Dear design office,

We run a group of prosthetic clinics. We own the legs and lease them to health insurers, so a knee goes from one wearer to the next and gets hard use at work. We need an above-knee leg with an electronically controlled knee: 5,000 a year, every one fitted to its wearer.

Wearers weigh up to 136 kg. On stairs the knee has to hold 100 N m at any bend up to 60 degrees. It must bend at least 100 degrees for sitting. Some wearers kneel back on a fully bent knee; allow 200 N m there. Our prosthetists want to set the resistance to bending and to straightening separately. No single electrical fault may let the knee give way.

The leg works outdoors from -10 to 60 °C, sealed to IP67, for 40 hours on a charge. With liner, sock and shoe it should weigh under 4 kg. To go under trousers, the knee and shin may be 85 mm wide and 110 mm deep at most. It must be fit to pass ISO 10328.

It has to match our stock: 34 mm shin tubes with 2 mm walls, and the usual four-sided pyramid (16.4 mm across the top, 12 mm at the neck, 14 degree flanks, on a dome of 25 mm radius), gripped by M8 set screws at 15 N m. We need 6 degrees of tilt each way at foot and socket. The first leg is a right one, for a 23 cm foot, with the knee centre 440 mm above the floor in the wearer's clog.

The price should stay under 8,000 dollars a leg. You have machining, assembly and electronics in house, and your regular suppliers cover castings, forgings, composites, sheet metal, plastics, rubber, printing, springs and heat treatment.

Kind regards,
Head of equipment

# The design

## What the leg has to carry

Body weight is 136 x 9.81 = 1,334 N. I take 1.2 times that, 1.6 kN, at heel strike and push-off. At the ball of the foot, 100 mm ahead of the tube, it gives 160 N m at the ankle.

The knee needs 100 N m of braking up to 60°. Kneeling puts 200 N m on the end stops, not on the brake.

## Braking the knee on a small cell

The hip can swing the knee, so the leg only has to resist. A cell of 3.7 V and 3 Ah holds 11.1 Wh. Frost takes about a fifth of that and age another fifth of the rest, which over 40 hours allows 0.178 W on average.

| Choice | Option | Result |
|---|---|---|
| Resistance | Geared motor | 100 N m through 100:1 needs 1 N m held at the motor at every step; the cell can't feed it |
| | Vane damper round the axle | A vane 46 wide, from radius 11 to 23, needs 107 bar on straight-edged seals |
| | **Linear damper behind the axle** | 78 bar at 15° and 113 at 60°, but on round seals |
| Frame | Milled from solid | A block of over 4 kg for a part of about 0.5 kg |
| | Carbon laminate | Light, but needs hand lay-up and bonded metal seats on every leg; the price rules it out |
| | **Aluminium investment casting** | Bosses, stop seats and tube clamp in one piece |
| Pyramids and receivers | Aluminium 7075 | Dents under the set screws |
| | Hardened stainless | Strong enough, about 0.26 kg heavier |
| | **Titanium grade 5** | Strong and light |
| Socket | Laminated over a cast | Hand work for each wearer |
| | **Printed from a scan** | No cast or tool |

## Crank, bore and bend

The damper's upper pin sits 26 mm from the knee axis and 8° above level on a straight knee. Its lower pivot is 175.5 mm below the axis. The pins are 181 mm apart when straight and 149.5 at 98°, so the stroke is 31.5 mm.

The 25 mm bore has 491 mm². A relief valve opens at 160 bar, or 7.9 kN.

| Bend | Lever | Moment at relief |
|---|---|---|
| 15° | 26 mm | 204 N m |
| 60° | 18 mm | 142 N m |
| 90° | 4.2 mm | 33 N m |

The price of this compact crank is weak support late in sitting down. Beyond dead centre at 98° the controller swaps the valves' roles.

The 8 mm rod is thinnest at its 6 mm dog point in the piston, which sees 7.9 kN / 28 mm² = 280 MPa. Each needle bearing in the head takes about 4.2 kN when the wearer kneels, against 12 kN static.

## Two resistances, two valves

Each chamber drains through its own rotary throttle and refills through its own ball check valve, so bending and straightening are set separately. Oil enters each spool by two opposed ports, so pressure doesn't push it sideways. That lets a 12 mm gearmotor, rated 0.06 N m, turn it: 10 N of seal drag at 3 mm radius would need 0.03. Full travel of 120° at 500°/s takes 0.24 s.

The rod displaces 31.5 x 50 = 1.6 cm³ of oil. A spring accumulator in the damper's base takes it, and the oil's growth with heat.

## Fitting it under trousers

At full bend the damper leaves about 12 mm to the front wall, 100 mm above its lower pivot. That is enough for a flat electronics housing, but not for a cell of 18.6 mm diameter. The cell therefore goes inside the hollow knee axle, bored 19, behind snap-in caps. A 2 Ah cell of size 18500 would last only 36 h at -10 °C, so it is an 18650 of 3 Ah, 68 mm long, which charges from empty in about 12 hours. The axle is 77 mm long, so it reaches past both ends of the cell and keeps side blows off it. That leaves the caps' fingers 4 mm to their bead; they bend by about 3% as they snap in, which acetal stands. Width over the caps is 84 mm.

## Pyramids, tube and stops

A set screw at 15 N m pulls 15 / (0.2 x 0.008) = 9.4 kN. It acts 29 mm from the dome's centre, so 200 N m can add 6.9 kN. On a 5.5 mm point that is about 680 MPa: too much for 7075, but below titanium's 830.

The knee's pyramid is a separate piece, pressed through the head on two seats 36 mm apart. The head itself can thus be aluminium.

The tube's section modulus is 1,520 mm³, so 160 N m gives 105 MPa. It is 122 mm long for this wearer, and the frame's clamp lets it turn for toe-out.

The head's lugs meet the flexion stops 23.8 mm below the axis: 200 N m / 0.0238 m = 8.4 kN. Ribs, a ledge and a web carry this to the cheeks. Each acetal stop takes half of it from a lug of 11 mm radius: about 200 MPa by Hertz's formula, where acetal yields at about 65, so it will dent. Under its cap the left cheek is 2 mm thicker round the battery lead's hole, whose corner is the likeliest place to yield. The stops allow 122°, or 114° when turned end for end for a socket that sits further back.

## How the pieces are made

| Pieces | Material | Process |
|---|---|---|
| Frame | A356 | Investment cast, machined, painted |
| Knee head | 7075-T6 | Milled, hard anodised |
| Pyramids, receivers | Titanium grade 5 | Turned, milled |
| Cylinder body | 6061-T6 | Extruded, milled, honed, hard anodised |
| Gland, damper base, lock ring, pivot inserts | 7075-T6 | Turned, anodised |
| Backing plate | 6061-T6 | Turned, drilled, hard anodised |
| Axle, rod, pivot pin, spools, sleeves | Stainless 420 | Turned, hardened, ground |
| Pivot screws | Stainless 420 | Turned, broached, hardened |
| Piston; accumulator piston | Phosphor bronze; acetal | Turned |
| Rod eye, check plugs, oil plugs | Stainless 303 | Turned |
| Tube | 7075-T6 | Drawn, faced, anodised |
| Clamp plate | 7075-T6 | Laser-cut, countersunk |
| Socket | PA12 | Powder printed, painted airtight |
| Electronics housing and lid | PC-ABS | Injection moulded |
| Caps, stops, buffers, foot shell | Acetal, TPU | Injection moulded |
| Heel cushion | Polyurethane foam | Moulded |
| Cable seals, flap, guard | EPDM, NBR | Pressed |

At 5,000 a year moulds and casting tools pay. The casting needs near-even walls, 2.2 mm with 4 mm at the rim, and stock only at the seats. Moulded parts need draft.

The main bought parts are the foot springs, needle bearings, seals, relief cartridge, valve servos, cell and liner.

## Cables past a moving damper

Four jacketed cables leave the housing through two rubber seals. They go to the cell, angle sensor, damper and charging socket. The damper rocks only from -8.5° to +4°, so its harness is clipped near the lower pivot and bends little. Its plug pair sits in a cradle cast into the frame.

## Assembly and service

The damper is built, filled and calibrated on the bench. It drops into the frame, then the head is lowered fork first onto the rod's eye, and axle and cross pin go in from the side. The cell comes out from behind a cap. The electronics housing sits on reclosable tape. Socket and foot come off at their set screws for the next wearer.

## Check against the brief

| Target | Verdict |
|---|---|
| 5,000 a year | Not shown: the processes suit it, but machine and printing hours for 20 legs a working day have to be worked out |
| Hard use, wearer after wearer | Wear of seals, valves and bearings to be tested |
| 136 kg, ISO 10328 | To be tested, once the structure is worked out at the standard's static loads, well above the 1.6 kN used here |
| 100 N m up to 60° | Met by calculation: 142 N m at 60°, when the relief valve opens |
| 100° bend | Met: 122°, or 114° with stops turned |
| 200 N m kneeling | Missed by the acetal stops, which dent. Frame to be tested; estimated 155 MPa against a yield of about 200, fatigue left out |
| Separate resistances | Met: one valve each |
| No single fault lets the knee give way | Missed: a broken motor wire leaves its valve where it stands, with only a beeper to warn |
| -10 to 60 °C, IP67 | To be tested |
| 40 hours | Not shown: 11.1 Wh x 0.8 / 0.165 W = 54 h at -10 °C, but 43 h once age has taken another fifth, and the second flexion valve that is still to come draws more |
| Under 4 kg | Met: 3.4 kg estimated |
| 85 x 110 mm | Met: 84 wide, about 93 deep |
| Tube and pyramid | Sizes met: tube 34 x 2 mm; pyramid 16.4 and 12 mm, 14°, dome radius 25, M8 screws. Little margin at 15 N m until change 2 |
| 6° of tilt | Met: 7° |
| Knee at 440 mm | Met: ankle 72 + receiver 47 + tube 122 + frame 199 |
| Foot of 23 cm | Met as a size: size 23 springs, 226 mm long over the sock |
| 8,000 dollars | Not costed; the cast frame and printed socket serve it, but parts and hours must be added up before release |

If the main processor or its supply fails, a second processor with a reserve supply shuts the flexion valve.

Weak spots remain:
- Holding moment drops below 100 N m from about 73°.
- The receivers have little margin at the edges of their screw holes, so 15 N m mustn't be exceeded. Each clinic gets a torque key that slips there, but a plain key still fits.
- In kneeling, the corner of the frame's lead hole may yield locally, even with its thicker rim.
- The heel cushion covers the adapter's screws, so it must come out before they can be tightened.

Before its release the leg still needs the tests and sums in the table, changes 1, 2, 3 and 5, which the model below doesn't have, and two further tests; 1 to 3 each guard against a fall:
1. Put a second valve, wired separately, in series with the flexion throttle: a spring shuts it to stance resistance unless current holds it open for the swing. Its room and draw have to be worked out: for 40 hours in frost, an aged cell leaves it only about 0.013 W on average.
2. Thicken the receivers round their screw holes until an overtightened screw can't crack them. The torque that a plain key can bring, and the wall that stands it, have to be worked out. The socket's recess grows with them, and so must the socket's lower end, which has only about 2 mm round it.
3. Hollow the flexion stops to fit the lugs, or make them of something harder. Work out the fatigue life of the frame's cheek round the lead hole and thicken it to suit. Test the frame's cheek round the lead hole with repeated kneeling.
4. Time the leg in frost with the new valve and an aged cell.
5. Notch the heel cushion, which is glued in, for the screws' driver, and work out its stiffness again.

design.py (build123d, millimetres) builds the pieces and their assembly, and ends with product, the parts list, where each made piece names the folder of its shop programs. Its other words: bodies: what moves as one, the first standing still; joins: how the copies of a body hold; joints: a tree, each at 0 in the pose drawn; after: joints that move first; holds_by: the pair that keeps a setting, or hand, or load; stops: copies that meet at the end of a range; loops: pins that close a linkage; springs: their two ends; order: each copy with the way it comes from, and how far; show: about six seconds of the product at work; tube: a soft hose that may be pinched shut; carries: the load of its use; yearly: how many are made in a year; spec: the ratings, loads, sizes and flows of such a product; turn: leaves its place by turning; drives: what moves each axis; harnesses: wires and cables with their ends, holds and runs, cut to length; tolerances: datums, sizes and fits that matter, by piece. Part 1 of 4:

FILE: design.py
"""Modular above-knee leg with a microprocessor-controlled hydraulic knee. X forward, Y to the wearer's left, Z up."""
import functools
import math
from bisect import bisect
from itertools import accumulate

from build123d import *


def sin(degrees):
    return math.sin(math.radians(degrees))


def cos(degrees):
    return math.cos(math.radians(degrees))


def tan(degrees):
    return math.tan(math.radians(degrees))


SIDES = (1, -1)
QUARTERS = (0, 90, 180, 270)
UP, DOWN, FORE, AFT, LEFT, RIGHT = (0, 0, 1), (0, 0, -1), (1, 0, 0), (-1, 0, 0), (0, 1, 0), (0, -1, 0)
STANDING = (Align.CENTER, Align.CENTER, Align.MIN)
LEAD_IN = 0.4
BOND = 0.1  # glue line
DRAFT = 1

# ---- Skeleton
KNEE_Z = 440
FLEXION = 30
KNEE_RANGE = 130
STOP_CUTS = (8, 16)  # what the flexion stops take off the range: as delivered, and turned end for end
STOPPED_RANGE = KNEE_RANGE - STOP_CUTS[0]
CRANK, CRANK_RISE = 26, 8
PIVOT_DROP = 175.5
TUBE_X = 4
ANKLE_Z = 72
TOE_OUT = 7
ALIGNMENT = 7


def crank_pin(flexion):
    """The upper damper pin, from the knee axis."""
    return -CRANK * cos(flexion - CRANK_RISE), -CRANK * sin(flexion - CRANK_RISE)


def damper_length(flexion):
    return math.hypot(crank_pin(flexion)[0], crank_pin(flexion)[1] + PIVOT_DROP)


def damper_tilt(flexion):
    return math.degrees(math.asin(crank_pin(flexion)[0] / damper_length(flexion)))


# ---- Four-sided modular prosthetic pyramid and its receiver; heights from the dome's centre
DOME_R, DOME_BASE, DOME_TOP, DOME_BLEND = 25, 14, 21.5, 2.3
NECK_Z, PYRAMID_TOP, NECK_W, NECK_CORNER, PYRAMID_W, FLANK, ROOT_R = 23, 35, 12, 1, 16.4, 14, 2.4
STUD_D, CENTRE_D, CENTRE_DEPTH = 22, 6, 0.3
STUD_FOOT_D, STUD_FOOT_L, STUD_PRESS = 22.5, 5.7, 0.05
TONGUE_L, TONGUE_W, TONGUE_H, TONGUE_CORNER, TONGUE_ROOT, TONGUE_HOLE = 28, 14, 28.6, 4, 0.8, 22.5
FINE_PITCH, RELIEF_W, RELIEF_DEPTH = 1, 1.5, 0.7
RECEIVER_RIM, RECEIVER_R = 18, 22
RECEIVER_BORE, RECEIVER_ROOF, POCKET_W, POCKET_CORNER, POCKET_ROOT = 23, 37.5, 25, 5, 0.8
BAND_Z = (20, 30.5)
SET_SCREW_Z, SET_SCREW_L, SET_SCREW_BACK = 28.3, 16, 4.1
RECEIVER_SHOULDER, SPIGOT_L = 47, 34
ANCHOR_TOP, ANCHOR_SCREW_R, ANCHOR_SCREW_L = 45, 10.5, 16
BACKING_D, BACKING_T, BACKING_BOSS_D, BACKING_PEG_R, BACKING_PEG_D, BACKING_PEG_L = 55, 5, 30, 22.5, 7, 2.5
TUBE_D, TUBE_WALL = 34, 2

# ---- Frame, from the knee axis: height, rear, front, half width, fullness
FRAME = [(-244, -23, 25, 21.2, 2.5), (-236, -23.7, 26, 22.3, 2.5), (-210, -26.7, 29, 25, 2.5), (-185, -33.7, 32, 28, 2.6), (-158, -43.8, 34.4, 30, 2.8),
         (-131, -50.5, 35.7, 31.3, 3), (-105, -53, 36.2, 31.8, 3.2), (-70, -54, 36.5, 32, 3.7), (-36, -54, 37, 32, 4.2), (-10, -54, 39, 32, 4.3),
         (6, -54, 40.3, 32, 4.3), (24, -54, 38, 32, 4.3)]
FRAME_WALL, RIM_T, RIM_W, RIB_T, FLOOR_Z = 2.2, 4, 6, 4, -207
FRAME_BOTTOM, FRAME_TOP, CHEEK_R, RIM_R = FRAME[0][0], 18.5, 18, 2
BEVEL_X, BEVEL_H = -17.5, 8
OPENING = [(-CHEEK_R, 0.5), (-14.5, -14), (-8.5, -34), (-19.5, -55), (-35.5, -79), (-45, -99), (-52, -108), (-66, -110)]
CHEEK, CHEEK_OUT = [(-30, 14), (-30, -82), (-6, -68), (14, -46), (24, -20), (24, 14)], 32.3
SEAT_L, SEAT_BORE, SEAT_LUG_W, SLIT_W, SLIT_TOP, SLIT_BREAK = 45, 34.05, 20, 3, -187, 0.4
SEAT_D, SEAT_LIP, SEAT_LIP_D, SLIT_SAW_D, SLIT_SAW_X = 39, 2.5, 30, 80, -35
CLAMP_X, CLAMP_Z, CLAMP_SEAT_D, CLAMP_TIP_D = -20.8, (11, 28), 9, 5.5  # from the tube's axis and the frame's lower end
PORT_AT, PORT_LEAN, PORT_WALL = (-36.3, 0, -174), 20, 3.5
JACK_Y, JACK_D, JACK_L, FLAP_STUD_Y, FLAP_STUD_D, FLAP_STUD_L, FLAP_FOLD, FLAP_T, FLAP_OPEN = -6, 8, 9, 10, 3, PORT_WALL, 7.5, 2.5, 42
FLAP_GROOVE, FLAP_GROOVE_W = [(5.5, 13.5), (7.1, 4), (8, -9)], 0.8
PLUG_H, PLUG_TAIL, PLUG_LEAN, LEAD_D, LABEL_D, LABEL_L, COUPLING_D, COUPLING_L = 5, 14, 12, 2.6, 6, 15, 7, 20
# The charging lead's turns round the tube: bearing from the front, radius, height over the floor
LEAD_DROP, LEAD_TAPE = [(-160, 32.5, 216), (-120, 27.5, 204), (-90, 23.6, 196), (-45, 20, 189), (0, 18.7, 184)], (60, 18.4, 184)
LEAD_TURNS = [(90, 18.7, 184), (180, 18.7, 184), (270, 18.7, 187), (360, 18.7, 177.5), (540, 18.7, 165.5),
              (720, 18.7, 156), (900, 18.7, 139), (990, 18.7, 135), (1080, 18.7, 131), (1260, 18.7, 126), (1350, 18.7, 124), (1390, 19.5, 126), (1410, 22, 130), (1425, 24.5, 135),
              (1435, 26, 141), (1445, 26, 147), (1455, 25, 153), (1470, 23, 158), (1490, 21.5, 161), (1515, 21, 161), (1590, 19.5, 154), (1620, 20, 150.5)]
COUPLING_BEARING, COUPLING_Z, COUPLING_FALL = 238, 145, 20

# ---- Knee head and axle
HEAD_HALF, BELLY_HALF, HEAD_TOP, LUG_R, LUG_EDGE, HEAD_FILLET = 23, 12, 16, 11, 0.7, 5
BELLY_R, HUB_R, NOSE, NOSE_SIDE, NOSE_UNDER = 23, 17, 34, 31, -5.2
DOME_Z = HEAD_TOP - DOME_BASE
FORK_W, FORK_FLOOR, FORK_LIP, FORK_ROOF, FORK_CORNER, THROAT_W, THROAT_Z = 16.4, -15, -20.5, 14.5, 3.5, 11.5, (-7, -12)
DIMPLE_Y, DIMPLE_D, DIMPLE_DEPTH, DIMPLE_DROP = 15, 5, 1, 2
REBATE_R, REBATE_ARC, REBATE_CUTTER_D, REBATE_W = 9.8, (140, 255), 12, 2
GREASE_Y, GREASE_ANGLE, GREASE_SLANT, GREASE_SINK = 12, 226, 25, 1
AXLE_D, AXLE_BORE, AXLE_HALF, AXLE_HEAD_D = 22, 19, 38.6, 24.5
AXLE_PLAY, AXLE_PRESS, RING_T, RING_GROOVE_D, RING_D, WASHER_T = 0.01, 0.06, 0.5, 21.2, 24, 1.5
NEEDLE_D, NEEDLE_W, NEEDLE_PRESS = 28, 14, 0.03  # HK2214-RS
BOSS_R, BOSS_IN, BOSS_OUT, BOSS_SEAT_D, WASHER_D = 16.5, 24.6, 30.4, 25, 30
GUSSET_X, GUSSET_Z = -3.5, (-28, -85)
PIN_D, PIN_L, PIN_BUSH_IN, BUSH_D, BUSH_L = 10, 40, 8.6, 12, 10
CAP_R, CAP_TIP_R, CAP_TIP_X, CAP_H, CAP_WALL, CAP_SPIGOT_Z = 14.8, 7.5, 19.5, 9.8, 1.3, 3.1
BEAD_Z, BEAD, BEAD_GROOVE_W, FINGER_GAP, PRY_W, PRY_H = 4.2, 0.3, 1.6, 10, 5, 1  # the caps' snap
PEG_X, PEG_D, LEAD_HOLE_X, LEAD_HOLE_W, LEAD_HOLE_H, LEAD_RIM_H = 21.7, 2, 17.2, 4, 9.2, 2
CELL_D, CELL_L, PAD_D, PAD_HOLE, PAD_T = 18.6, 68, 18, 10, 2  # 18650 cell
LEDGE_REAR, LEDGE_TOP, LEDGE_T = 22.5, -8.5, 5.5
BUMPER_X, BUMPER_L, BUMPER_W, BUMPER_H, BUMPER_CORNER, BUMPER_GAP = 29.5, 40, 10, 4, 3.5, 0.8
STOP_FACE = round(crank_pin(KNEE_RANGE)[0] + LUG_R, 1)
STOP_T = [round(STOP_FACE - crank_pin(KNEE_RANGE - cut)[0] - LUG_R, 1) for cut in STOP_CUTS]
STOP_Y, STOP_Z, STOP_W, STOP_L, STOP_STEP, STOP_PEG, STOP_RIB_W = 14, -31, 10, 22, 3.8, 7, 6.5
GUARD = [(0, 30, 38, 4), (12, 29.8, 37.3, 3.7), (20, 27.6, 35, 3), (23.5, 26, 32.8, 2.5), (26.5, 19.5, 29.5, 1.9), (29, 18, 22, 1)]  # y, rear, front, height

# ---- Damper, from its lower pivot along the rod
BODY_BOTTOM, BODY_TOP, BARREL_R, BLOCK_W = 39, 118, 15.5, 41
BODY_REAR, RIB_REAR, RIB_W, RIB_BLEND, BLOCK_CORNER, SLOPE_EDGE, WAIST_Z = -26.5, -30, 12, 5, 8, 0.8, (76, 96)
WAIST_FOOT = 60
BODY_SLOPE = [(RIB_REAR, 88), (-27.3, 107), (-18, BODY_TOP)]
BORE_D, BORE_FLOOR, SUMP_ROOF, CAP_THREAD, CAP_THREAD_L, BASE_THREAD_L, RUN_OUT, PILOT_L = 25, 59, 54.5, 27, 7, 6, 1.6, 5.7
VALVE_X, VALVE_Y, VALVE_TURN, GALLERY_D = -19.5, 9.5, 120, 5
SLEEVE_D, SLEEVE_PRESS, SLEEVE_COLLAR_D, SLEEVE_HEAD_D = 9, 0.03, 9.4, 7.6
SLEEVE_BOTTOM, SLEEVE_SEAT, SLEEVE_LAND, SLEEVE_ROOF, SLEEVE_TOP = 42.55, 44.5, 52.6, 57, 58.2
INLET_D, INLET_Z, OUTLET_D, OUTLET_X, OUTLET_Z = 2.5, 54.2, 3.5, -18, 49
SPOOL_D, SPOOL_BOTTOM, SPOOL_TOP, SPOOL_GROOVE_Z, SPOOL_NECK_D, SPOOL_NECK_W, TANG_W, TANG_L = 6, 43, 56.7, 45.2, 3.5, 3.2, 1.6, 1.5
FLUTE_W, FLUTE_DEPTH, FLUTE_L, METER_W, METER_DEPTH, METER_ARC = 2.4, 2, 7, 0.4, 0.8, (24, 84)
OIL_D, RETURN_X, RETURN_Z, LOWER_PORT_Z, UPPER_PORT_Z = 4, -16.5, 52.6, 61.5, 102
CHECK_Z = {1: 70, -1: 81}  # refill of the lower chamber (left gallery) and of the upper one (right gallery)
CHECK_SEAT_X, CHECK_SEAT_D, CHECK_D, BALL_D = -19.4, 3.2, 5.2, 4
CHECK_PLUG_X, FILL_PLUG_X = -28.2, -25
FITTINGS = [(CHECK_PLUG_X, CHECK_Z[1]), (CHECK_PLUG_X, CHECK_Z[-1]), (FILL_PLUG_X, UPPER_PORT_Z)]  # seat, height
FITTING_HEAD, FITTING_HEAD_H, FITTING_KEY, FITTING_L, FITTING_PITCH = 8.4, 1.3, 3, 3.5, 0.75
CHECK_PLUG_L, CHECK_THREAD_END, CHECK_KEY_DEPTH, CHECK_NECK_D, CHECK_SEAL_D, CHECK_SEAL_W = 6, 4.6, 2, 5, 6.6, 1.4
CAGE_D, CAGE_BORE, CAGE_DEPTH, CAGE_SPRING_D, CAGE_SPRING_DEPTH = 5.1, 4.2, 1.5, 3.2, 3.7
OIL_WAY_D, OIL_PLUG_L, OIL_PLUG_SEAT, SPOT_FACE_D = 3.8, 2.2, 2.8, 5
SERVO_D, SERVO_L, SERVO_NOSE_D, SERVO_NOSE_L, SERVO_PITCH = 12, 27, 10, 3.5, 0.5
GLAND_CONE, GLAND_TOP_D, GLAND_HEX, GLAND_H = 10.5, 25, 17, 15.5
ROD_D = 8
ROD_STUD, ROD_PITCH, PISTON_THREAD, ROD_NECK_L, ROD_CONE_L, DOG_L = 7.5, 0.75, 7, 1.2, 1.5, 1.3
PISTON_T, PISTON_BOSS_D, PISTON_BOSS, PISTON_GROOVE_D, PISTON_SEAL_W = 8, 13, 2.5, 20.1, 2.2  # groove of a light-series glide ring
GLIDE_W, GLIDE_T, GLIDE_CORD = 2, 1.15, 1.78
SPANNER_R, SPANNER_D = 6.5, 3
BUFFER_D, BUFFER_T, BUFFER_BEAD_D, BUFFER_BEAD_T, BUFFER_WAY_W, BUFFER_WAY_H = 22, 4.5, 12, 1.5, 1.5, 1.2
GUIDE_D, GUIDE_L, WIPER_D, WIPER_T, ROD_SEAL_D, ROD_SEAL_T, ROD_SEAL_ROOM = 16, 12, 12, 3, 14, 4, 4.5
O_GROOVE_W, O_GROOVE_DEPTH = 2, 1.2  # for 1.5 cord
EYE_R, EYE_W, EYE_DROP, EYE_NECK_D, EYE_CONE = 9.2, 16, 15, 10, (12.7, -3)
BASE_D, BASE_END, BASE_FLAT, BASE_FLAT_TOP, BASE_SHOULDER = 28, -9, 12, 12, 31
STORE_D, STORE_FLOOR, STORE_PISTON_Z, STORE_PISTON_T, STORE_SPRING_D, STORE_WIRE = 20, 10, 36.5, 9, 18, 2.2
STORE_CUP_D, STORE_CUP_DEPTH, STORE_SPIGOT_D, STORE_SPIGOT_L, STORE_SEAL_Z, STORE_PLAY = 12, 5, 13, 5, 1.5, 0.2
VENT_D, DRAW_THREAD_L, GAUGE_Z, FRONT_FLAT = 3.2, 6, 16, 14.9
LOCK_D, LOCK_T, LOCK_NOTCH_W, LOCK_NOTCH = 30.8, 5, 3.2, 1.5
PIVOT_D, PIVOT_INSERT_D, PIVOT_SEAT, PIVOT_FLANGE_T, PIVOT_HEAD_D, PIVOT_HEAD_H, PIVOT_SCREW_L = 10, 14, 27.8, 1, 15.5, 2.8, 10
PIVOT_BOSS_R, PIVOT_BOSS_IN, PIVOT_RIB_W, PIVOT_PRESS = 12, 14.5, 12, 0.04

# ---- Electronics
BOX_AT, BOX_LEAN = (30.4, 0, -125), 3.2
BOX_L, BOX_W, BOX_H, BOX_WALL, BOX_CORNER = 102, 28.4, 6.6, 1.2, 3
BOX_FILLET, BOX_BOSS_R, BOX_BOSS_BLEND = BOX_WALL / 2, 2.3, 1
BOX_SCREWS = [(i * (BOX_L / 2 - 3.1), j * (BOX_W / 2 - 3.1)) for i in SIDES for j in SIDES]
BOARD_L, BOARD_W, BOARD_T, BOARD_Z = 80, 25, 0.8, 1.8
BOARD_PEGS = [(36.5, 10), (36.5, -10), (-30, 9.5)]
SEAL_W, SEAL_TAPER, SEAL_Z, SEAL_FLANGE, SEAL_PROUD, SEAL_WEDGE, SEAL_GRIP, BOOT_L, BOOT_WALL = 13, 0.6, 3.9, 1, 0.7, 0.3, 0.5, 3.5, 0.8
RAIL_Y, RAIL_W = 7, 3
# Miniature water-blocked cables with PUR jackets of 0.3: diameter, end of the housing that they leave by, place across it
CABLES = {"Cell": (2.5, 1, 2.9), "Encoder": (2.2, 1, -2.9), "Damper": (3.4, -1, -2.2), "Jack": (2, -1, 3.2)}
MOUNT_X, MOUNT_L, MOUNT_W, MOUNT_T = -20, 48, 10, 2.5
BEEPER_AT, SOUND_PORT_D, MEMBRANE_D = (-9.5, 6.8), 4, 8
CLIP_Z, CLIP_BORE, CLIP_WALL, CLIP_W, CLIP_GAP, CLIP_PEG_D, CLIP_PEG_L = -2, 2.9, 0.9, 4, 1.4, 2.5, 2.6
CLIP_RISE = CLIP_BORE / 2 + CLIP_WALL
ANGLE_BOARD_L, ANGLE_BOARD_W, ANGLE_BOARD_AT, ANGLE_PEGS, ANGLE_PEG_L = 16, 12, (6.5, -27.5, -26.5), [(0, side * 3.8) for side in SIDES], 2.5
COVER_WALL, COVER_H, COVER_TAIL, COVER_TAIL_W, COVER_JACKET_X = 0.6, 3.2, 17, 5, -12
MAGNET_BORE, MAGNET_D, MAGNET_T, MAGNET_SEAT = 31, 36, 2, 1
# PicoBlade plug pairs: pins, diameter of the loose leads' bundle, place, way toward the controller, way of the row
PLUG_PAIRS = {"Cell": (5, 1.9, (2, 25.6, -60), FORE, UP), "Damper": (13, 2.9, (-43, -3, -125), LEFT, UP), "Jack": (2, 1.2, (-10, 26.9, -108), FORE, UP)}
PAIR_L, PAIR_T, PAIR_PITCH, SHRINK_L, SHRINK_NECK, SHRINK_T = 9, 3.4, 1.25, 26, 4, 0.5
PAIR_W = {name: (pins + 1.4) * PAIR_PITCH for name, (pins, *_) in PLUG_PAIRS.items()}
CRADLE_W, CRADLE_JAW, CRADLE_PINCH = 5, 2.5, 0.3

# ---- Socket, in the head's axes: height, rear, front, half width, fullness
# Its end is eased by a few millimetres at the rear, so that it clears the damper at full flexion
SOCKET = [(25, -24, 23.5, 23.5, 2), (31, -30.5, 28, 28, 2), (42, -37.5, 36, 35, 2), (56, -46, 41, 41, 2), (72, -55.5, 43.5, 45, 2), (95, -59.5, 46, 50, 2),
          (120, -57.5, 48, 53, 2.1), (190, -62, 57, 63, 2.2), (260, -70, 66, 72, 2.3), (300, -76, 72, 77, 2.3)]  # above 120
SOCKET_WALL, SOCKET_FLOOR, LINER_T = 5, 56, 3
LIP_Z, LIP_W, LIP_PRESS = (125, 135, 145), 3, 0.8
BRIM = [(-90, 297), (-50, 292), (0, 272), (50, 262), (90, 264)]  # y, height
AIR_VALVE_AT, AIR_VALVE_D = (-7, 49, 95), 14

# ---- Foot, from the floor under the tube: x, half width, bottom, top, fullness above and below, widest line
FOOT = [(-51, 7, 50, 72, (2.2, 2.5), 58), (-49, 14, 41, 83, (2.4, 3), 57), (-44, 22, 34, 94, (2.6, 4), 56), (-36, 27, 32, 107, (2.9, 5), 55),
        (-26, 30, 31, 123, (3.2, 5), 55), (-10, 32, 28.5, 136, (3.2, 5), 54), (8, 32, 26, 139, (3.2, 5), 52), (22, 33, 23.5, 133, (3.2, 5), 50),
        (29, 33, 22.5, 116, (3, 5), 48), (37, 34, 21, 105, (2.8, 5), 46), (55, 36, 18.5, 95, (2.3, 5), 41), (80, 39, 14.5, 74, (2.3, 5), 34),
        (105, 41, 14, 57, (2.4, 5), 30), (130, 40, 14, 50, (2.6, 5), 29), (150, 35, 14, 48, (2.6, 5), 29), (164, 27, 17, 47, (2.5, 4), 31),
        (172, 16, 24, 44, (2.3, 3), 33), (175, 7, 29, 39, (2.2, 2.5), 34)]
FOOT_ROOM = [(-47, 5, 52, 70, (2.2, 2.5), 58), (-45.5, 11, 44, 80, (2.4, 3), 57), (-41.5, 18.5, 37.7, 90, (2.6, 4), 56), (-34, 23.5, 35.8, 102, (2.9, 5), 55),
             (-24, 26.3, 34.7, 118, (3.2, 5), 55), (-10, 28, 32.5, 131, (3.2, 5), 54), (8, 28, 30, 134, (3.2, 5), 52), (20, 29, 27.8, 127, (3.2, 5), 50),
             (27, 29, 26.8, 112, (3, 5), 48), (36, 30, 25.2, 101, (2.8, 5), 46), (54, 32, 22.6, 91, (2.3, 5), 41), (79, 35, 18.6, 70, (2.3, 5), 34),
             (105, 37, 18, 52.7, (2.4, 5), 30), (130, 36, 18, 46, (2.6, 5), 29), (149, 31.3, 18, 44, (2.6, 5), 29), (162, 23.7, 20.5, 43, (2.5, 4), 31),
             (169, 13.5, 26.5, 41, (2.3, 3), 33), (171, 5, 31, 37, (2.2, 2.5), 34)]
SOCK_T, SHELL_TOP = 1, 99
KEY_NOTCH_W = 11
COLLAR = [(-45, 118), (-31, 111), (-12, 102.5), (2, 105), (13, 114), (23, 125), (40, 132)]
ADAPTER_D, ADAPTER_BOLT, ADAPTER_BOLT_L, ADAPTER_POCKET_D, ADAPTER_POCKET = 46, 12, 20, 24, 11
SOLE_T, SOLE_Z, SOLE_TOE, SOLE_BEND_X, SOLE_R, SOLE_RISE, SOLE_HEEL_L, SOLE_W, SOLE_HEEL_W = 4, 18, 157, 88, 40, 9, 121, 48, 36
KEEL_T, KEEL_TOE_T, KEEL_Z, KEEL_REAR, KEEL_TOE, KEEL_BENDS, KEEL_R, KEEL_CORNER = 8, 4, 69, -25, 151, (48, 107), 70, 10
PLATE_T, PLATE_FRONT = 6.35, 21
ADAPTER_BOTTOM, PLATE_Z = KEEL_Z + KEEL_T - ANKLE_Z, KEEL_Z - PLATE_T
SOLE_CORNER, SHELL_LIP, SHELL_RIB = 15, 5, 3
CUSHION_X, CUSHION_W = (-25, 8), 32
CLOG = [(-69, 6, 14, 32, (2.5, 2.5), 23), (-66, 15, 7, 44, (2.5, 3), 24), (-58, 26, 2, 60, (2.8, 5), 26), (-40, 35, 0, 85, (3, 8), 26), (-10, 38, 0, 104, (3, 8), 26),
        (25, 39, 0, 110, (3, 8), 25), (50, 42, 0, 106, (2.7, 8), 22), (65, 43, 0, 95, (2.6, 8), 20), (82, 45, 0, 80, (2.6, 8), 18), (108, 46, 0, 63, (2.8, 8), 17),
        (134, 45, 1.5, 56, (3, 7), 19), (155, 39, 6, 55, (3, 6), 23), (170, 30, 12, 54, (3, 5), 27), (179, 19, 18, 51, (3, 4), 30), (183, 7, 25, 40, (2.5, 3), 31)]
WELT = [(-80, 36), (-55, 29), (-30, 26.5), (15, 26), (45, 19), (75, 12.5), (105, 11.5), (145, 16), (172, 25), (192, 36)]
TREAD_PITCH, TREAD_W, TREAD_DEPTH, HEEL_FLUTES, HEEL_FLUTE_RISE = 6, 2, 1.5, (-42, -33), 32
CLOG_MOUTH = [(-80, 43), (-58, 47), (8, 49), (22, 55), (33, 67), (76, 113)]
INSTEP_BAND = [(30, 64), (76, 113), (100, 100), (48, 48)]
STRAP_AT, STRAP_RISE, STRAP_W, STRAP_T = (42, 0, 46), 17, 20, 2.5
STRAP = [(11, 41.5), (-20, 38.5), (-50, 35), (-76, 30), (-93, 18), (-99, 0)]


# ---- Lofted bodies
def loft_section(x, y0, y1, z0, z1, above, below, mid, slope):
    """A superelliptic outline across X. Both halves lean in from mid by slope, the draft."""
    y, half, edges = (y0 + y1) / 2, (y1 - y0) / 2, []
    for high, power in ((z1 - mid, above), (z0 - mid, below)):
        if abs(high) < 1e-6:
            edges.append(Edge.make_line((x, y1, mid), (x, y0, mid)))
            continue
        lean = min(slope * abs(high), 0.6 * half)
        turns = [k * math.pi / 400 for k in range(401)]
        rise = [abs(math.sin(t)) ** (2 / power) if 0 < k < 400 else 0 for k, t in enumerate(turns)]
        fine = [Vector(x, y + (half - lean * r) * math.copysign(abs(math.cos(t)) ** (2 / power), math.cos(t)), mid + high * r) for t, r in zip(turns, rise)]
        run = [0, *accumulate((b - a).length for a, b in zip(fine, fine[1:]))]
        spots = [(bisect(run, s := run[-1] * k / 12) - 1, s) for k in range(1, 12)]
        points = [fine[0], *(fine[i] + (fine[i + 1] - fine[i]) * ((s - run[i]) / (run[i + 1] - run[i])) for i, s in spots), fine[-1]]
        ways = [Vector(0, -lean, way * high).normalized() * (run[-1] / 12) for way in SIDES]
        edges.append(Edge.make_spline(points, ways, parameters=list(range(13)), scale=False))
    return Wire(edges)


def even(rows, count):
    """Rows at even steps, on curves that pass through the given ones and never overshoot them."""
    steps = [math.hypot(b[0] - a[0], max(abs(v - u) for u, v in zip(a[1:5], b[1:5]))) for a, b in zip(rows, rows[1:])]
    rates = [[(v - u) / h for u, v in zip(a, b)] for a, b, h in zip(rows, rows[1:], steps)]
    slopes = [rates[0], *([2 * p * q / (p + q) if p * q > 0 else 0 for p, q in zip(a, b)] for a, b in zip(rates, rates[1:])), rates[-1]]
    out = []
    for i in range(count):
        s, k = i * sum(steps) / (count - 1), 0
        while k < len(steps) - 1 and s > steps[k]:
            s, k = s - steps[k], k + 1
        t, h = s / steps[k], steps[k]
        out.append([(1 + 2 * t) * (1 - t) ** 2 * a + t * (1 - t) ** 2 * h * p + t * t * (3 - 2 * t) * b + t * t * (t - 1) * h * q
                    for a, b, p, q in zip(rows[k], rows[k + 1], slopes[k], slopes[k + 1])])
    return out


def lofted(rows, at=Plane.XY, draft=0, count=24):
    return Solid.make_loft([at * loft_section(*row, tan(draft)) for row in even(rows, count)])


def upright_body(rows, inset=0, draft=0):
    """A smooth solid along Z through rows of height, rear, front, half width and fullness."""
    return lofted([(z, rear + inset, front - inset, inset - half, half - inset, n, n, 0) for z, rear, front, half, n in rows], Plane((0, 0, 0), UP, LEFT), draft)


def lying_body(rows, inset=0, lift=None):
    """A smooth solid along X through foot or shoe rows, shrunk all round by inset; lift is the inset of the underside."""
    lift = inset if lift is None else lift
    fine = even([(x, -half, half, z0, z1, *n, mid) for x, half, z0, z1, n, mid in rows], 34)
    ends = [(1 - math.tanh(row[0] / 12)) - 1 for row in fine]
    return Solid.make_loft([loft_section(x + inset * end, y0 + inset, y1 - inset, z0 + lift, z1 - inset, *rest, 0) for (x, y0, y1, z0, z1, *rest), end in zip(fine, ends)])


# ---- Sketches and features that many pieces share
def outline(points, plane=Plane.XZ):
    with BuildSketch(plane) as sketch:
        with BuildLine():
            Polyline(*points, close=True)
        make_face()
    return sketch.sketch


def above(curve, plane=Plane.XZ, top=400):
    """All that lies over a spline."""
    with BuildSketch(plane) as sketch:
        with BuildLine():
            Spline(*curve)
            Polyline(curve[-1], (curve[-1][0], top), (curve[0][0], top), curve[0])
        make_face()
    return sketch.sketch


def rounded_hull(circles, plane=Plane.XY):
    """The taut outline round circles (x, y, radius) that are listed anticlockwise."""
    pairs = list(zip(circles, circles[1:] + circles[:1]))
    normals = [math.degrees(math.atan2(b[1] - a[1], b[0] - a[0]) - math.acos((a[2] - b[2]) / math.dist(a[:2], b[:2]))) for a, b in pairs]
    on = lambda circle, angle: (circle[0] + circle[2] * cos(angle), circle[1] + circle[2] * sin(angle))
    with BuildSketch(plane) as sketch:
        with BuildLine():
            for k, (a, b) in enumerate(pairs):
                ThreePointArc(on(a, normals[k - 1]), on(a, normals[k - 1] + (normals[k] - normals[k - 1]) % 360 / 2), on(a, normals[k]))
                Line(on(a, normals[k]), on(b, normals[k]))
        make_face()
    return sketch.sketch


def bore(at, along, d, depth, point=False, lead_in=0):
    """Cuts a hole from at; point: it ends in a 140 degree drill's cone."""
    mouth = [(d / 2 + lead_in, 0), (d / 2, lead_in)] if lead_in else [(d / 2, 0)]
    cutter = Solid.revolve(outline([(0, 0), *mouth, (d / 2, depth), (0, depth + point * d / 2 * tan(20))]).face(), 360, Axis.Z)
    add(Plane(at, z_dir=along) * cutter, mode=Mode.SUBTRACT)


def groove(z, width, d0, d1):
    """Cuts a ring about Z between two diameters, from z upward."""
    revolve(outline([(d0 / 2, z), (d1 / 2, z), (d1 / 2, z + width), (d0 / 2, z + width)]), Axis.Z, mode=Mode.SUBTRACT)


def hexagon(across_flats, z, turn=30):
    with BuildSketch(Plane.XY.offset(z)) as sketch:
        RegularPolygon(across_flats / 2, 6, major_radius=False, rotation=turn)
    return sketch.sketch


def side_plane(y):
    """The side view's plane at y."""
    return Plane.XZ.offset(-y)


PORT = Plane(PORT_AT, RIGHT, (-cos(PORT_LEAN), 0, -sin(PORT_LEAN)))
ANGLE_PAD = Plane(ANGLE_BOARD_AT, UP, LEFT)
BOX = Plane(BOX_AT, (sin(BOX_LEAN), 0, cos(BOX_LEAN)), (-cos(BOX_LEAN), 0, sin(BOX_LEAN)))


# ---- Frame
def cap_outline(plane=Plane.XY, inset=0):
    return rounded_hull([(0, 0, CAP_R - inset), (CAP_TIP_X, 0, CAP_TIP_R - inset)], plane)


def shield_outline(plane=Plane.XY, grow=0):
    return rounded_hull([(6, 7.5, 6 + grow), (0, 4.5, 9.6 + grow), (-6, 7.5, 6 + grow), (0, -5.5, 8.5 + grow)], plane)


def opening_outline(grow=0):
    """The cheeks' top and the rear opening, from the side."""
    crown, ends = (0, FRAME_TOP - grow), [(0, -1), (-1, -0.1)]
    with BuildSketch(Plane.XZ) as sketch:
        with BuildLine():
            edge = Spline(*OPENING, tangents=ends, mode=Mode.PRIVATE)
            beside = [edge @ (k / 16) + (edge % (k / 16)).rotate(Axis.Z, 90) * grow for k in range(17)]
            edge = Spline(*(beside if grow else OPENING), tangents=ends)
            RadiusArc(edge @ 0, crown, CHEEK_R - grow)
            Polyline(edge @ 1, (OPENING[-1][0], 40), (60, 40), (60, crown[1]), crown)
        make_face()
    return sketch.sketch


@functools.cache
def frame_skin():
    """The frame's outside, with the pads under the axis caps."""
    with BuildPart() as skin:
        add(upright_body(FRAME))
        extrude(opening_outline(), 40, both=True, mode=Mode.SUBTRACT)
        flanks = skin.faces().sort_by(SortBy.AREA)[-2:]
        fillet([e for f in flanks for e in f.edges() if abs(e.position_at(0.5).Y) > 1], RIM_R)
        for side in SIDES:
            loft([cap_outline(side_plane(side * CHEEK_OUT)), cap_outline(side_plane(side * (CHEEK_OUT - RIM_T)), -0.3)])
        # The cheek is thicker round the lead hole, inside the left cap
        extrude(rounded_hull([(12.5, 0, 8.4), (CAP_TIP_X, 0, CAP_TIP_R - CAP_WALL - 0.4)], side_plane(CHEEK_OUT)), LEAD_RIM_H, dir=LEFT)
    return skin.part


@functools.cache
def frame_room(stock=0):
    """The hollow, less the bosses, pads and ribs that stand in it; stock is left on the faces that are machined."""
    # The casting's fillets at their roots aren't drawn
    with BuildPart() as room:
        add(upright_body(FRAME, FRAME_WALL))
        split(bisect_by=Plane.XY.offset(FLOOR_Z))
        with BuildPart(mode=Mode.SUBTRACT):  # bead along the rim, which widens over the cheeks
            extrude(opening_outline(RIM_W) + outline(CHEEK), 40, both=True)
            add(upright_body(FRAME, RIM_T), mode=Mode.SUBTRACT)
        with Locations((TUBE_X, 0, FRAME_BOTTOM)):
            Cylinder(SEAT_D / 2, SEAT_L + SEAT_LIP, align=STANDING, mode=Mode.SUBTRACT)
        for side in SIDES:
            outward = (0, side, 0)
            bore((0, side * (BOSS_IN - stock), 0), outward, 2 * BOSS_R, 10)
            gusset = [(side * (BOSS_IN + 0.5), 2 - BOSS_R), (side * (BOSS_IN + 0.5), GUSSET_Z[0]), (side * CHEEK_OUT, GUSSET_Z[1]), (side * CHEEK_OUT, 2 - BOSS_R)]
            extrude(outline(gusset, Plane.YZ.offset(GUSSET_X)), RIB_T / 2, both=True, mode=Mode.SUBTRACT)
            drop = rounded_hull([(0, -PIVOT_DROP, PIVOT_BOSS_R), (0, -PIVOT_DROP - PIVOT_BOSS_R, PIVOT_RIB_W / 2)], side_plane(side * PIVOT_BOSS_IN))
            extrude(drop, 15, dir=outward, mode=Mode.SUBTRACT)
            with BuildSketch(side_plane(side * PIVOT_BOSS_IN)), Locations((0, -PIVOT_DROP)):  # rib to the tube clamp, through which the boss is fed as it freezes
                Rectangle(PIVOT_RIB_W, SEAT_L, align=(Align.CENTER, Align.MAX))
            extrude(amount=15, dir=outward, mode=Mode.SUBTRACT)
            foot = STOP_Z - STOP_L / 2
            rib = [(STOP_FACE, LEDGE_TOP), (STOP_FACE, foot), (STOP_FACE + 15, foot - 10), (STOP_FACE + 15, LEDGE_TOP)]
            extrude(outline(rib, side_plane(side * STOP_Y)), STOP_RIB_W / 2, both=True, mode=Mode.SUBTRACT)
            y, half = side * RAIL_Y, RAIL_W / 2
            rail = outline([(y - half, 0), (y + half, 0), (y + half + 1, -8), (y - half - 1, -8)], Plane(BOX.origin, BOX.y_dir, BOX.x_dir))
            extrude(rail, BOX_L / 2, both=True, mode=Mode.SUBTRACT)
        with Locations((LEDGE_REAR, 0, LEDGE_TOP)):
            Box(20, 2 * CHEEK_OUT, LEDGE_T, align=(Align.MIN, Align.CENTER, Align.MAX), mode=Mode.SUBTRACT)
        with Locations((STOP_FACE, 0, STOP_Z + STOP_PEG)):  # web that, with the ledge, ties the flexion stops' ribs to the cheeks
            Box(20, 2 * CHEEK_OUT, RIB_T, align=(Align.MIN, Align.CENTER, Align.CENTER), mode=Mode.SUBTRACT)
        with Locations(BOX.offset(-MOUNT_T)), Locations((MOUNT_X, 0)):
            Box(MOUNT_L, 2 * RAIL_Y, 5, align=(Align.CENTER, Align.CENTER, Align.MAX), mode=Mode.SUBTRACT)
        extrude(shield_outline(PORT.offset(-PORT_WALL), 1.5), 8, dir=PORT.z_dir, mode=Mode.SUBTRACT)
        with BuildPart(mode=Mode.SUBTRACT), Locations(PLUG_PAIRS["Damper"][2]):  # cradle, into which the damper's plug pair is pushed
            with Locations((1, 0, 0)):
                Box(10, CRADLE_W, PAIR_W["Damper"] + 2 * (SHRINK_T + CRADLE_JAW), align=(Align.MAX, Align.CENTER, Align.CENTER))
            Box(PAIR_T + 2 * SHRINK_T, CRADLE_W, PAIR_W["Damper"] + 2 * SHRINK_T - CRADLE_PINCH, mode=Mode.SUBTRACT)
        with Locations(ANGLE_PAD):
            Box(ANGLE_BOARD_L, ANGLE_BOARD_W, 4, align=(Align.CENTER, Align.CENTER, Align.MAX), mode=Mode.SUBTRACT)
            with Locations(*ANGLE_PEGS):
                Cylinder(PEG_D / 2, ANGLE_PEG_L, align=STANDING, mode=Mode.SUBTRACT)
        with Locations((TUBE_X, 0, FRAME_BOTTOM - 1)):
            Cylinder(SEAT_LIP_D / 2, SEAT_L + SEAT_LIP + 2, align=STANDING)
    return room.part


def bumper_outline(at):
    with BuildSketch(Plane(at)) as sketch:
        RectangleRounded(BUMPER_W, BUMPER_L, BUMPER_CORNER)
    return sketch.sketch


def lead_hole_outline():
    """Passes the cell's plug through the left cheek."""
    with BuildSketch(side_plane(CHEEK_OUT + LEAD_RIM_H)) as sketch, Locations((LEAD_HOLE_X, 0)):
        SlotOverall(LEAD_HOLE_H, LEAD_HOLE_W, rotation=90)
    return sketch.sketch


BUMPER_AT = (BUMPER_X, 0, NOSE_UNDER - BUMPER_GAP - BUMPER_H)
CLAMP_SEATS = [(TUBE_X + CLAMP_X, SEAT_LUG_W / 2, FRAME_BOTTOM + z) for z in CLAMP_Z]
STOP_SEATS = [(STOP_FACE, side * STOP_Y, STOP_Z) for side in SIDES]
STOP_TAP_L, STOP_PEG_L = 8, 2
SLIT_SAW_Z = SLIT_TOP - SLIT_SAW_D / 2
BEVEL = [(BEVEL_X, FRAME_BOTTOM), (BEVEL_X - BEVEL_H, FRAME_BOTTOM + BEVEL_H)]  # across the end of the clamp's lugs


def slit_lip(frame, side):
    """The edges of one wall of the clamp's slit that a hand meets: along the frame's end, its bevel and its back."""
    wall = frame.faces().filter_by(Plane.XZ).sort_by_distance((BEVEL_X, side * SLIT_W / 2, FRAME_BOTTOM))[0]
    edges = wall.outer_wire().edges()
    return [*edges.filter_by(GeomType.LINE).sort_by(Axis.Z)[:2], edges.sort_by(SortBy.LENGTH)[-1]]


def make_frame():
    with BuildPart() as frame:
        add(frame_skin())
        add(frame_room(), mode=Mode.SUBTRACT)
        extrude(outline([*BEVEL, (BEVEL_X - BEVEL_H, FRAME_BOTTOM)]), CHEEK_OUT, both=True, mode=Mode.SUBTRACT)
        bore((TUBE_X, 0, FRAME_BOTTOM), UP, SEAT_BORE, SEAT_L, lead_in=LEAD_IN)  # takes a 34 mm modular tube
        for side in SIDES:
            outward, inward = (0, side, 0), (0, -side, 0)
            bore((0, side * BOSS_OUT, 0), outward, BOSS_SEAT_D, 5)
            bore((0, side * BOSS_OUT, 0), inward, AXLE_D, 10)
            bore((PEG_X, side * (CHEEK_OUT + LEAD_RIM_H), 0), inward, PEG_D + 0.2, 6 + LEAD_RIM_H)
            bore((0, side * PIVOT_SEAT, -PIVOT_DROP), outward, PIVOT_HEAD_D + 0.5, 5)
            bore((0, side * PIVOT_SEAT, -PIVOT_DROP), inward, PIVOT_INSERT_D, 15)
        extrude(lead_hole_outline(), 10 + LEAD_RIM_H, dir=RIGHT, mode=Mode.SUBTRACT)
        for x, y, z in CLAMP_SEATS:
            bore((x, y, z), LEFT, CLAMP_SEAT_D, 15)
            bore((x, y, z), RIGHT, CLAMP_TIP_D, y)
            bore((x, 0, z), RIGHT, 5, 25)
        with BuildSketch(Plane.XZ), Locations((SLIT_SAW_X, SLIT_SAW_Z - SEAT_L / 2)):  # the clamp's slit, which also drains the frame
            SlotCenterToCenter(SEAT_L, SLIT_SAW_D, rotation=90)
        extrude(amount=SLIT_W / 2, both=True, mode=Mode.SUBTRACT)
        extrude(bumper_outline(BUMPER_AT), 30, mode=Mode.SUBTRACT)
        for x, y, z in STOP_SEATS:
            bore((x, y, z), FORE, 3, STOP_TAP_L)
            bore((x, y, z), FORE, 2.5, STOP_TAP_L + 1, point=True)
            for way in SIDES:
                bore((x, y, z + way * STOP_PEG), FORE, PEG_D + 0.2, STOP_PEG_L + 1, point=True)
        extrude(shield_outline(PORT, 0.3), 6, dir=PORT.z_dir, mode=Mode.SUBTRACT)
        bore(PORT.from_local_coords((0, JACK_Y)), -PORT.z_dir, JACK_D + BOND, 8)
        bore(PORT.from_local_coords((0, FLAP_STUD_Y)), -PORT.z_dir, FLAP_STUD_D, 8)
        chamfer([edge for side in SIDES for edge in slit_lip(frame.part, side)], SLIT_BREAK)
    return frame.part


def make_pivot_insert():
    r, length = (PIVOT_INSERT_D + PIVOT_PRESS) / 2, PIVOT_SEAT + PIVOT_FLANGE_T - BASE_FLAT - 0.3
    with BuildPart() as bush:
        revolve(outline([(0, 0), (PIVOT_HEAD_D / 2, 0), (PIVOT_HEAD_D / 2, PIVOT_FLANGE_T), (r, PIVOT_FLANGE_T), (r, length - LEAD_IN), (r - LEAD_IN, length), (0, length)]), Axis.Z)
        bore((0, 0, 0), UP, PIVOT_D, length, lead_in=LEAD_IN)
        bore((0, 0, length), DOWN, PIVOT_D, length, lead_in=LEAD_IN)
    return bush.part


PIVOT_HALF, PIVOT_PIN_D, PIVOT_TAP_L = PIVOT_SEAT + PIVOT_FLANGE_T, PIVOT_D - 0.03, 15


def make_pivot_pin():
    with BuildPart() as pin:
        Cylinder(PIVOT_PIN_D / 2, 2 * PIVOT_HALF)
        chamfer(pin.edges().filter_by(GeomType.CIRCLE), LEAD_IN)
        for side in SIDES:
            bore((0, 0, side * PIVOT_HALF), (0, 0, -side), 5, PIVOT_TAP_L, point=True)
            bore((0, 0, side * PIVOT_HALF), (0, 0, -side), 6, PIVOT_SCREW_L + 2)
    return pin.part


PIVOT_KEY, PIVOT_KEY_DEPTH = 4, 1.8


def make_pivot_screw():
    with BuildPart() as screw:
        revolve(outline([(0, -PIVOT_SCREW_L), (2.4, -PIVOT_SCREW_L), (3, 0.6 - PIVOT_SCREW_L), (3, 0), (PIVOT_HEAD_D / 2, 0), (PIVOT_HEAD_D / 2, 0.8),
                         (4, PIVOT_HEAD_H), (0, PIVOT_HEAD_H)]), Axis.Z)
        groove(-1.5, 1.5, 6 - 2 * RELIEF_DEPTH, 7)
        extrude(hexagon(PIVOT_KEY, PIVOT_HEAD_H, 0), -PIVOT_KEY_DEPTH, mode=Mode.SUBTRACT)
    return screw.part


def make_extension_bumper():
    """Overload stop: the head's nose lands on it once the damper's buffer carries about 60 N m."""
    with BuildPart() as bumper:
        extrude(bumper_outline((0, 0, 0)), BUMPER_H, taper=2)
        fillet(bumper.edges().group_by(Axis.Z)[-1], 0.6)
    return bumper.part


def make_flexion_stop():
    """The lug lands on its thin end; turned end for end, on the thick one, for a socket that is wide or leans back."""
    thin, thick = STOP_T
    with BuildPart() as stop:
        with BuildSketch():
            RectangleRounded(STOP_L, STOP_W, 2)
        extrude(amount=thick, taper=2)
        extrude(outline([(0.2 - STOP_STEP, thin), (STOP_L, thin), (STOP_L, thick), (-STOP_STEP, thick)]), STOP_W, both=True, mode=Mode.SUBTRACT)
        with BuildSketch(), Locations((STOP_PEG, 0)):
            Circle(PEG_D / 2)
        extrude(amount=-STOP_PEG_L, taper=DRAFT)
        with BuildSketch(), Locations((-STOP_PEG, 0)), GridLocations(0, STOP_W / 2 - 1, 1, 2):  # core out the thick end
            Circle(PEG_D / 2)
        extrude(amount=thick - 2, taper=DRAFT, mode=Mode.SUBTRACT)
        bore((0, 0, thin), DOWN, 3.4, thin, lead_in=1.66)
    return stop.part


def make_knee_guard():
    rows = [(side * y, rear, front, 0, high, 2.4, 2.4, 0) for side, run in ((-1, GUARD[:0:-1]), (1, GUARD)) for y, rear, front, high in run]
    with BuildPart() as guard:
        add(lofted(rows, Plane((0, 0, 0), RIGHT, UP), draft=3))
    return guard.part


FLAP_LEAF = Pos(0, FLAP_FOLD, 0) * Rot(-FLAP_OPEN, 0, 0) * Pos(0, -FLAP_FOLD, 0)

def make_port_flap():
    """Rubber cover of the charging socket, lifted by the plug."""
    with BuildPart() as leaf:
        extrude(shield_outline(), FLAP_T, dir=UP)
        fillet(leaf.edges().group_by(Axis.Z)[-1], 1.2)
        with BuildSketch(Plane.XY.offset(FLAP_T)):
            SlotArc(Edge.make_three_point_arc(*FLAP_GROOVE), FLAP_GROOVE_W)
            mirror(about=Plane.YZ)
        extrude(amount=FLAP_GROOVE_W / 2, both=True, mode=Mode.SUBTRACT)
        with Locations((0, JACK_Y, -FLAP_T)):  # goes into the socket and keeps the flap shut
            Cone(1.7, 1.95, FLAP_T, align=STANDING)
    fold = Plane((0, FLAP_FOLD, 0), z_dir=LEFT)
    with BuildPart() as flap:
        add(leaf.part.split(fold, Keep.TOP))
        add(FLAP_LEAF * leaf.part.split(fold, Keep.BOTTOM))
        with Locations((0, FLAP_STUD_Y, -FLAP_STUD_L)):
            Cylinder(FLAP_STUD_D / 2 + 0.1, FLAP_STUD_L, align=STANDING)
            Cone(FLAP_STUD_D / 2 - 0.3, FLAP_STUD_D / 2 + 0.5, 1.6, align=(Align.CENTER, Align.CENTER, Align.MAX))
    return flap.part


# ---- Knee head and axle
def head_outline(y):
    """The head from the side at y: lug, flat top, nose and belly. Belly and nose draw in toward the cheeks."""
    share = max(abs(y) - BELLY_HALF, 0) / (HEAD_HALF - BELLY_HALF)
    belly, nose = BELLY_R + share * (HUB_R - BELLY_R), NOSE + share * (NOSE_SIDE - NOSE)
    pin = Vector(*crank_pin(0))
    lug = lambda angle: pin + Vector(cos(angle), sin(angle)) * (LUG_R - max(abs(y) + LUG_EDGE - HEAD_HALF, 0))
    blends = [Vector(way * math.sqrt((belly + HEAD_FILLET) ** 2 - (z - HEAD_FILLET) ** 2), z - HEAD_FILLET) for way, z in ((1, NOSE_UNDER), (-1, lug(270).Y))]
    flats = [centre + Vector(0, HEAD_FILLET) for centre in blends]
    rounds = [centre.normalized() * belly for centre in blends]
    shoulder = lug(115) + Vector(1 / tan(25), 1) * (HEAD_TOP - lug(115).Y)
    with BuildSketch(side_plane(y)) as sketch:
        with BuildLine():
            Polyline(lug(115), shoulder, (22.5 - 6 * share, HEAD_TOP), (nose, 1), (nose, NOSE_UNDER), flats[0])
            RadiusArc(flats[0], rounds[0], -HEAD_FILLET)
            ThreePointArc(rounds[0], (0, -belly), rounds[1])
            RadiusArc(rounds[1], flats[1], -HEAD_FILLET)
            Line(flats[1], lug(270))
            ThreePointArc(lug(270), lug(180), lug(115))
        make_face()
    return sketch.sketch


def dome_radius(z):
    return math.sqrt(DOME_R ** 2 - z ** 2)


def dome_foot(blend):
    """Where a blend round the dome's base runs out."""
    return math.sqrt((DOME_R + blend) ** 2 - (DOME_BASE + blend) ** 2)


def dome_section(centre=0, blend=0):
    foot, crown = (dome_foot(blend), centre + DOME_BASE), (dome_radius(DOME_TOP), centre + DOME_TOP)
    tangent = Vector(0, centre) + Vector(foot[0], DOME_BASE + blend).normalized() * DOME_R
    with BuildSketch(Plane.XZ) as sketch:
        with BuildLine():
            Polyline(foot, (0, foot[1]), (0, crown[1]), crown)
            RadiusArc(crown, tangent, DOME_R)
            if blend:
                RadiusArc(tangent, foot, -blend)
        make_face()
    return sketch.sketch


def fork_outline():
    """The slot for the rod's eye, from behind; it narrows with the eye's neck."""
    half = [(FORK_W / 2, FORK_ROOF), (FORK_W / 2, THROAT_Z[0]), (THROAT_W / 2, THROAT_Z[1]), (THROAT_W / 2, -BELLY_R - 2 * FORK_CORNER)]
    with BuildSketch(Plane.YZ.offset(FORK_FLOOR)) as sketch:
        Polygon(*half[::-1], *[(-y, z) for y, z in half], align=None)
        fillet(sketch.vertices(), FORK_CORNER)
    return sketch.sketch


def tongue_outline(z, play=0):
    with BuildSketch(Plane.XY.offset(z)) as sketch:
        RectangleRounded(TONGUE_L + play, TONGUE_W + play, TONGUE_CORNER + play / 2)
    return sketch.sketch


# Mouth and way out; they slant in to the gap between the two bearings
GREASE_PORTS = [(Vector(BELLY_R, side * GREASE_Y, 0).rotate(Axis.Y, -GREASE_ANGLE), Vector(cos(GREASE_SLANT), side * sin(GREASE_SLANT), 0).rotate(Axis.Y, -GREASE_ANGLE))
                for side in SIDES]
GREASE_TAP_L, GREASE_L = 7, 13
DIMPLES = [(crank_pin(0)[0] - LUG_R, side * DIMPLE_Y, crank_pin(0)[1] - DIMPLE_DROP) for side in SIDES]
MAGNET_GROOVE_W = 3.2
MAGNET_GROOVE_R = (MAGNET_BORE - BOND + MAGNET_GROOVE_W) / 2


def make_knee_head():
    pin_x, pin_z = crank_pin(0)
    with BuildPart() as head:
        loft([head_outline(side * y) for side in SIDES for y in (HEAD_HALF, HEAD_HALF - LUG_EDGE, BELLY_HALF)[::side]], ruled=True)
        revolve(dome_section(DOME_Z, DOME_BLEND), Axis.Z)
        extrude(fork_outline(), 30, dir=AFT, mode=Mode.SUBTRACT)
        with Locations((FORK_LIP, 0, 0)):
            Box(30, FORK_W, 30, align=(Align.MAX, Align.CENTER, Align.MIN), mode=Mode.SUBTRACT)
        bore((0, 0, 0), UP, STUD_D, DOME_Z + DOME_TOP)
        bore((0, 0, 0), DOWN, STUD_FOOT_D, BELLY_R)
        extrude(tongue_outline(TONGUE_H / 2, BOND), -TONGUE_H / 2 - BELLY_R, mode=Mode.SUBTRACT)
        for side in SIDES:
            inward = (0, -side, 0)
            bore((0, side * HEAD_HALF, 0), inward, NEEDLE_D - NEEDLE_PRESS, HEAD_HALF, lead_in=LEAD_IN)
            bore((pin_x, side * HEAD_HALF, pin_z), inward, BUSH_D, HEAD_HALF, lead_in=LEAD_IN)
            for y in (HEAD_HALF, FORK_W / 2 + REBATE_W):  # a rebate each side of the band that meets the flexion stop
                with BuildSketch(side_plane(side * y)):
                    with BuildLine(mode=Mode.PRIVATE):
                        path = CenterArc((pin_x, pin_z), REBATE_R + REBATE_CUTTER_D / 2, REBATE_ARC[0], REBATE_ARC[1] - REBATE_ARC[0])
                    SlotArc(path, REBATE_CUTTER_D)
                extrude(amount=REBATE_W, dir=inward, mode=Mode.SUBTRACT)
        with Locations(side_plane(MAGNET_SEAT - HEAD_HALF)):
            add(ring(MAGNET_BORE - BOND, 2 * MAGNET_GROOVE_R + MAGNET_GROOVE_W, MAGNET_T), mode=Mode.SUBTRACT)
        for mouth in DIMPLES:
            bore(mouth, FORE, DIMPLE_D, DIMPLE_DEPTH, point=True)
        for mouth, way in GREASE_PORTS:
            bore(mouth, -way, 4, GREASE_TAP_L, lead_in=0.8)
            bore(mouth, -way, 3.3, GREASE_L)
    return head.part


BEAD_GROOVE_D = AXLE_BORE + 2 * BEAD + 0.2


def make_main_axle():
    r, seat = (AXLE_D - AXLE_PLAY) / 2, (AXLE_D + AXLE_PRESS) / 2
    with BuildPart() as axle:
        revolve(outline([(0, -AXLE_HALF), (AXLE_HEAD_D / 2, -AXLE_HALF), (AXLE_HEAD_D / 2, -BOSS_OUT), (seat, -BOSS_OUT), (seat, -BOSS_IN - 1), (r, -BOSS_IN),
                         (r, AXLE_HALF - LEAD_IN), (r - LEAD_IN, AXLE_HALF), (0, AXLE_HALF)]), Axis.Z)
        groove(BOSS_OUT, RING_T + 0.2, RING_GROOVE_D, AXLE_HEAD_D)
        for side in SIDES:
            bore((0, 0, side * AXLE_HALF), (0, 0, -side), AXLE_BORE, AXLE_HALF, lead_in=0.3)
            groove(side * (CHEEK_OUT + BEAD_Z) - BEAD_GROOVE_W / 2, BEAD_GROOVE_W, AXLE_BORE, BEAD_GROOVE_D)
    return axle.part


def pry_outline():
    """A notch in the cap's rim, for a fingernail or a blade."""
    return outline([(-PRY_W / 2, 0), (PRY_W / 2, 0), (PRY_W / 2 - 0.3, PRY_H), (0.3 - PRY_W / 2, PRY_H)])


def make_axis_cap():
    ceiling, gap = CAP_H - CAP_WALL, FINGER_GAP / 2
    with BuildPart() as cap:
        loft([cap_outline(), cap_outline(Plane.XY.offset(CAP_H), 0.3)])
        fillet(cap.edges().group_by(Axis.Z)[-1], 1.6)
        loft([cap_outline(inset=CAP_WALL), cap_outline(Plane.XY.offset(ceiling), CAP_WALL + 0.2)], mode=Mode.SUBTRACT)
        with BuildPart():
            r, crest = AXLE_BORE / 2 + 0.07, AXLE_BORE / 2 + BEAD
            revolve(outline([(crest + 0.1, ceiling), (r, ceiling - 2), (r, BEAD_Z + 0.7), (crest, BEAD_Z + 0.4), (crest, BEAD_Z), (r - 0.3, CAP_SPIGOT_Z), (r - 1.1, CAP_SPIGOT_Z),
                             (r - 1.25, ceiling)]), Axis.Z)
            for plane in (Plane.YZ, Plane.XZ):
                extrude(outline([(-gap, ceiling), (gap, ceiling), (gap + 0.15, CAP_SPIGOT_Z), (-gap - 0.15, CAP_SPIGOT_Z)], plane), CAP_R, both=True, mode=Mode.SUBTRACT)
        extrude(pry_outline(), CAP_R + 1, both=True, mode=Mode.SUBTRACT)
        with Locations((PEG_X, 0, -2)):
            Cone(PEG_D / 2 - 0.05, PEG_D / 2 + 0.05, ceiling + 2, align=STANDING)
    return cap.part


PIN_CAP_H = 3.5


def make_pin_cap():
    r = BUSH_D / 2 + 0.03
    with BuildPart() as cap:
        revolve(outline([(0, 0), (r, 0), (r, 1.6 - PIN_CAP_H), (r + 0.2, 1.2 - PIN_CAP_H), (r + 0.2, 0.9 - PIN_CAP_H), (r - 0.3, -PIN_CAP_H), (r - 1.2, -PIN_CAP_H),
                         (r - 1.3, -CAP_WALL), (0, -CAP_WALL)]), Axis.Z)
    return cap.part


def ring(inside, outside, height):
    with BuildPart() as part:
        with BuildSketch():
            Circle(outside / 2)
            Circle(inside / 2, mode=Mode.SUBTRACT)
        extrude(amount=height)
    return part.part


def make_cell_pad():
    return ring(PAD_HOLE, PAD_D, PAD_T)


# ---- Pyramids, receivers and tube
FLARE = (PYRAMID_W - NECK_W) / 2


def pyramid_outline(z, flare):
    with BuildSketch(Plane.XY.offset(z)) as sketch:
        RectangleRounded(NECK_W + 2 * flare, NECK_W + 2 * flare, NECK_CORNER + flare)
    return sketch.sketch


def flank_outline(z):
    return pyramid_outline(z, (z - NECK_Z) * tan(FLANK))


def pyramid_head(part):
    """Adds the four flanks, blended into the flat on top of the dome."""
    loft([flank_outline(DOME_TOP), flank_outline(NECK_Z + FLARE / tan(FLANK)), pyramid_outline(PYRAMID_TOP - 0.6, FLARE), pyramid_outline(PYRAMID_TOP, FLARE - 0.6)], ruled=True)
    crown = part.faces().filter_by(Plane.XY).sort_by_distance((0, NECK_W, DOME_TOP))[0]
    fillet(crown.inner_wires()[0].edges(), ROOT_R)
    bore((0, 0, PYRAMID_TOP), DOWN, CENTRE_D, CENTRE_DEPTH, point=True)


TONGUE_TOP, TONGUE_BOTTOM = TONGUE_H / 2 - DOME_Z, -TONGUE_H / 2 - DOME_Z
STUD_END, STUD_R, STUD_FOOT_R = TONGUE_BOTTOM - STUD_FOOT_L, (STUD_D + STUD_PRESS) / 2, (STUD_FOOT_D + STUD_PRESS) / 2


def make_pyramid():
    """Goes right through the warmed head from below, with retaining compound. Two seats 36 apart take the bending;
    the tongue, which the axle passes, takes the leg's twist on its sides and the set screws' pull on its shoulders."""
    with BuildPart() as pyramid:
        extrude(tongue_outline(TONGUE_BOTTOM), TONGUE_H)
        for r, shoulder, end, way in ((STUD_R, TONGUE_TOP, DOME_TOP, 1), (STUD_FOOT_R, TONGUE_BOTTOM, STUD_END, -1)):
            revolve(outline([(0, shoulder), (r, shoulder), (r, end - way * LEAD_IN / 2), (r - LEAD_IN / 2, end), (0, end)]), Axis.Z)
        with BuildSketch(Plane.YZ), Locations((0, -DOME_Z)), GridLocations(2 * TONGUE_W, 0, 2, 1):  # the flats run out into the seats with a radius
            RectangleRounded(TONGUE_W, TONGUE_H + 2 * TONGUE_ROOT, TONGUE_ROOT)
        extrude(amount=TONGUE_L, both=True, mode=Mode.SUBTRACT)
        for side in SIDES:
            bore((0, side * TONGUE_W / 2, -DOME_Z), (0, -side, 0), TONGUE_HOLE, TONGUE_W / 2, lead_in=LEAD_IN / 2)
        pyramid_head(pyramid)
    return pyramid.part


def set_screw_line(turn):
    """Where a set screw bears on the pyramid's flank, and the way out along its axis."""
    tip = Vector(NECK_W / 2 + (SET_SCREW_Z - NECK_Z) * tan(FLANK), 0, SET_SCREW_Z)
    return tip.rotate(Axis.Z, turn), Vector(cos(FLANK), 0, -sin(FLANK)).rotate(Axis.Z, turn)


BAND_TOP_R = RECEIVER_R - (BAND_Z[1] - BAND_Z[0]) * tan(FLANK)
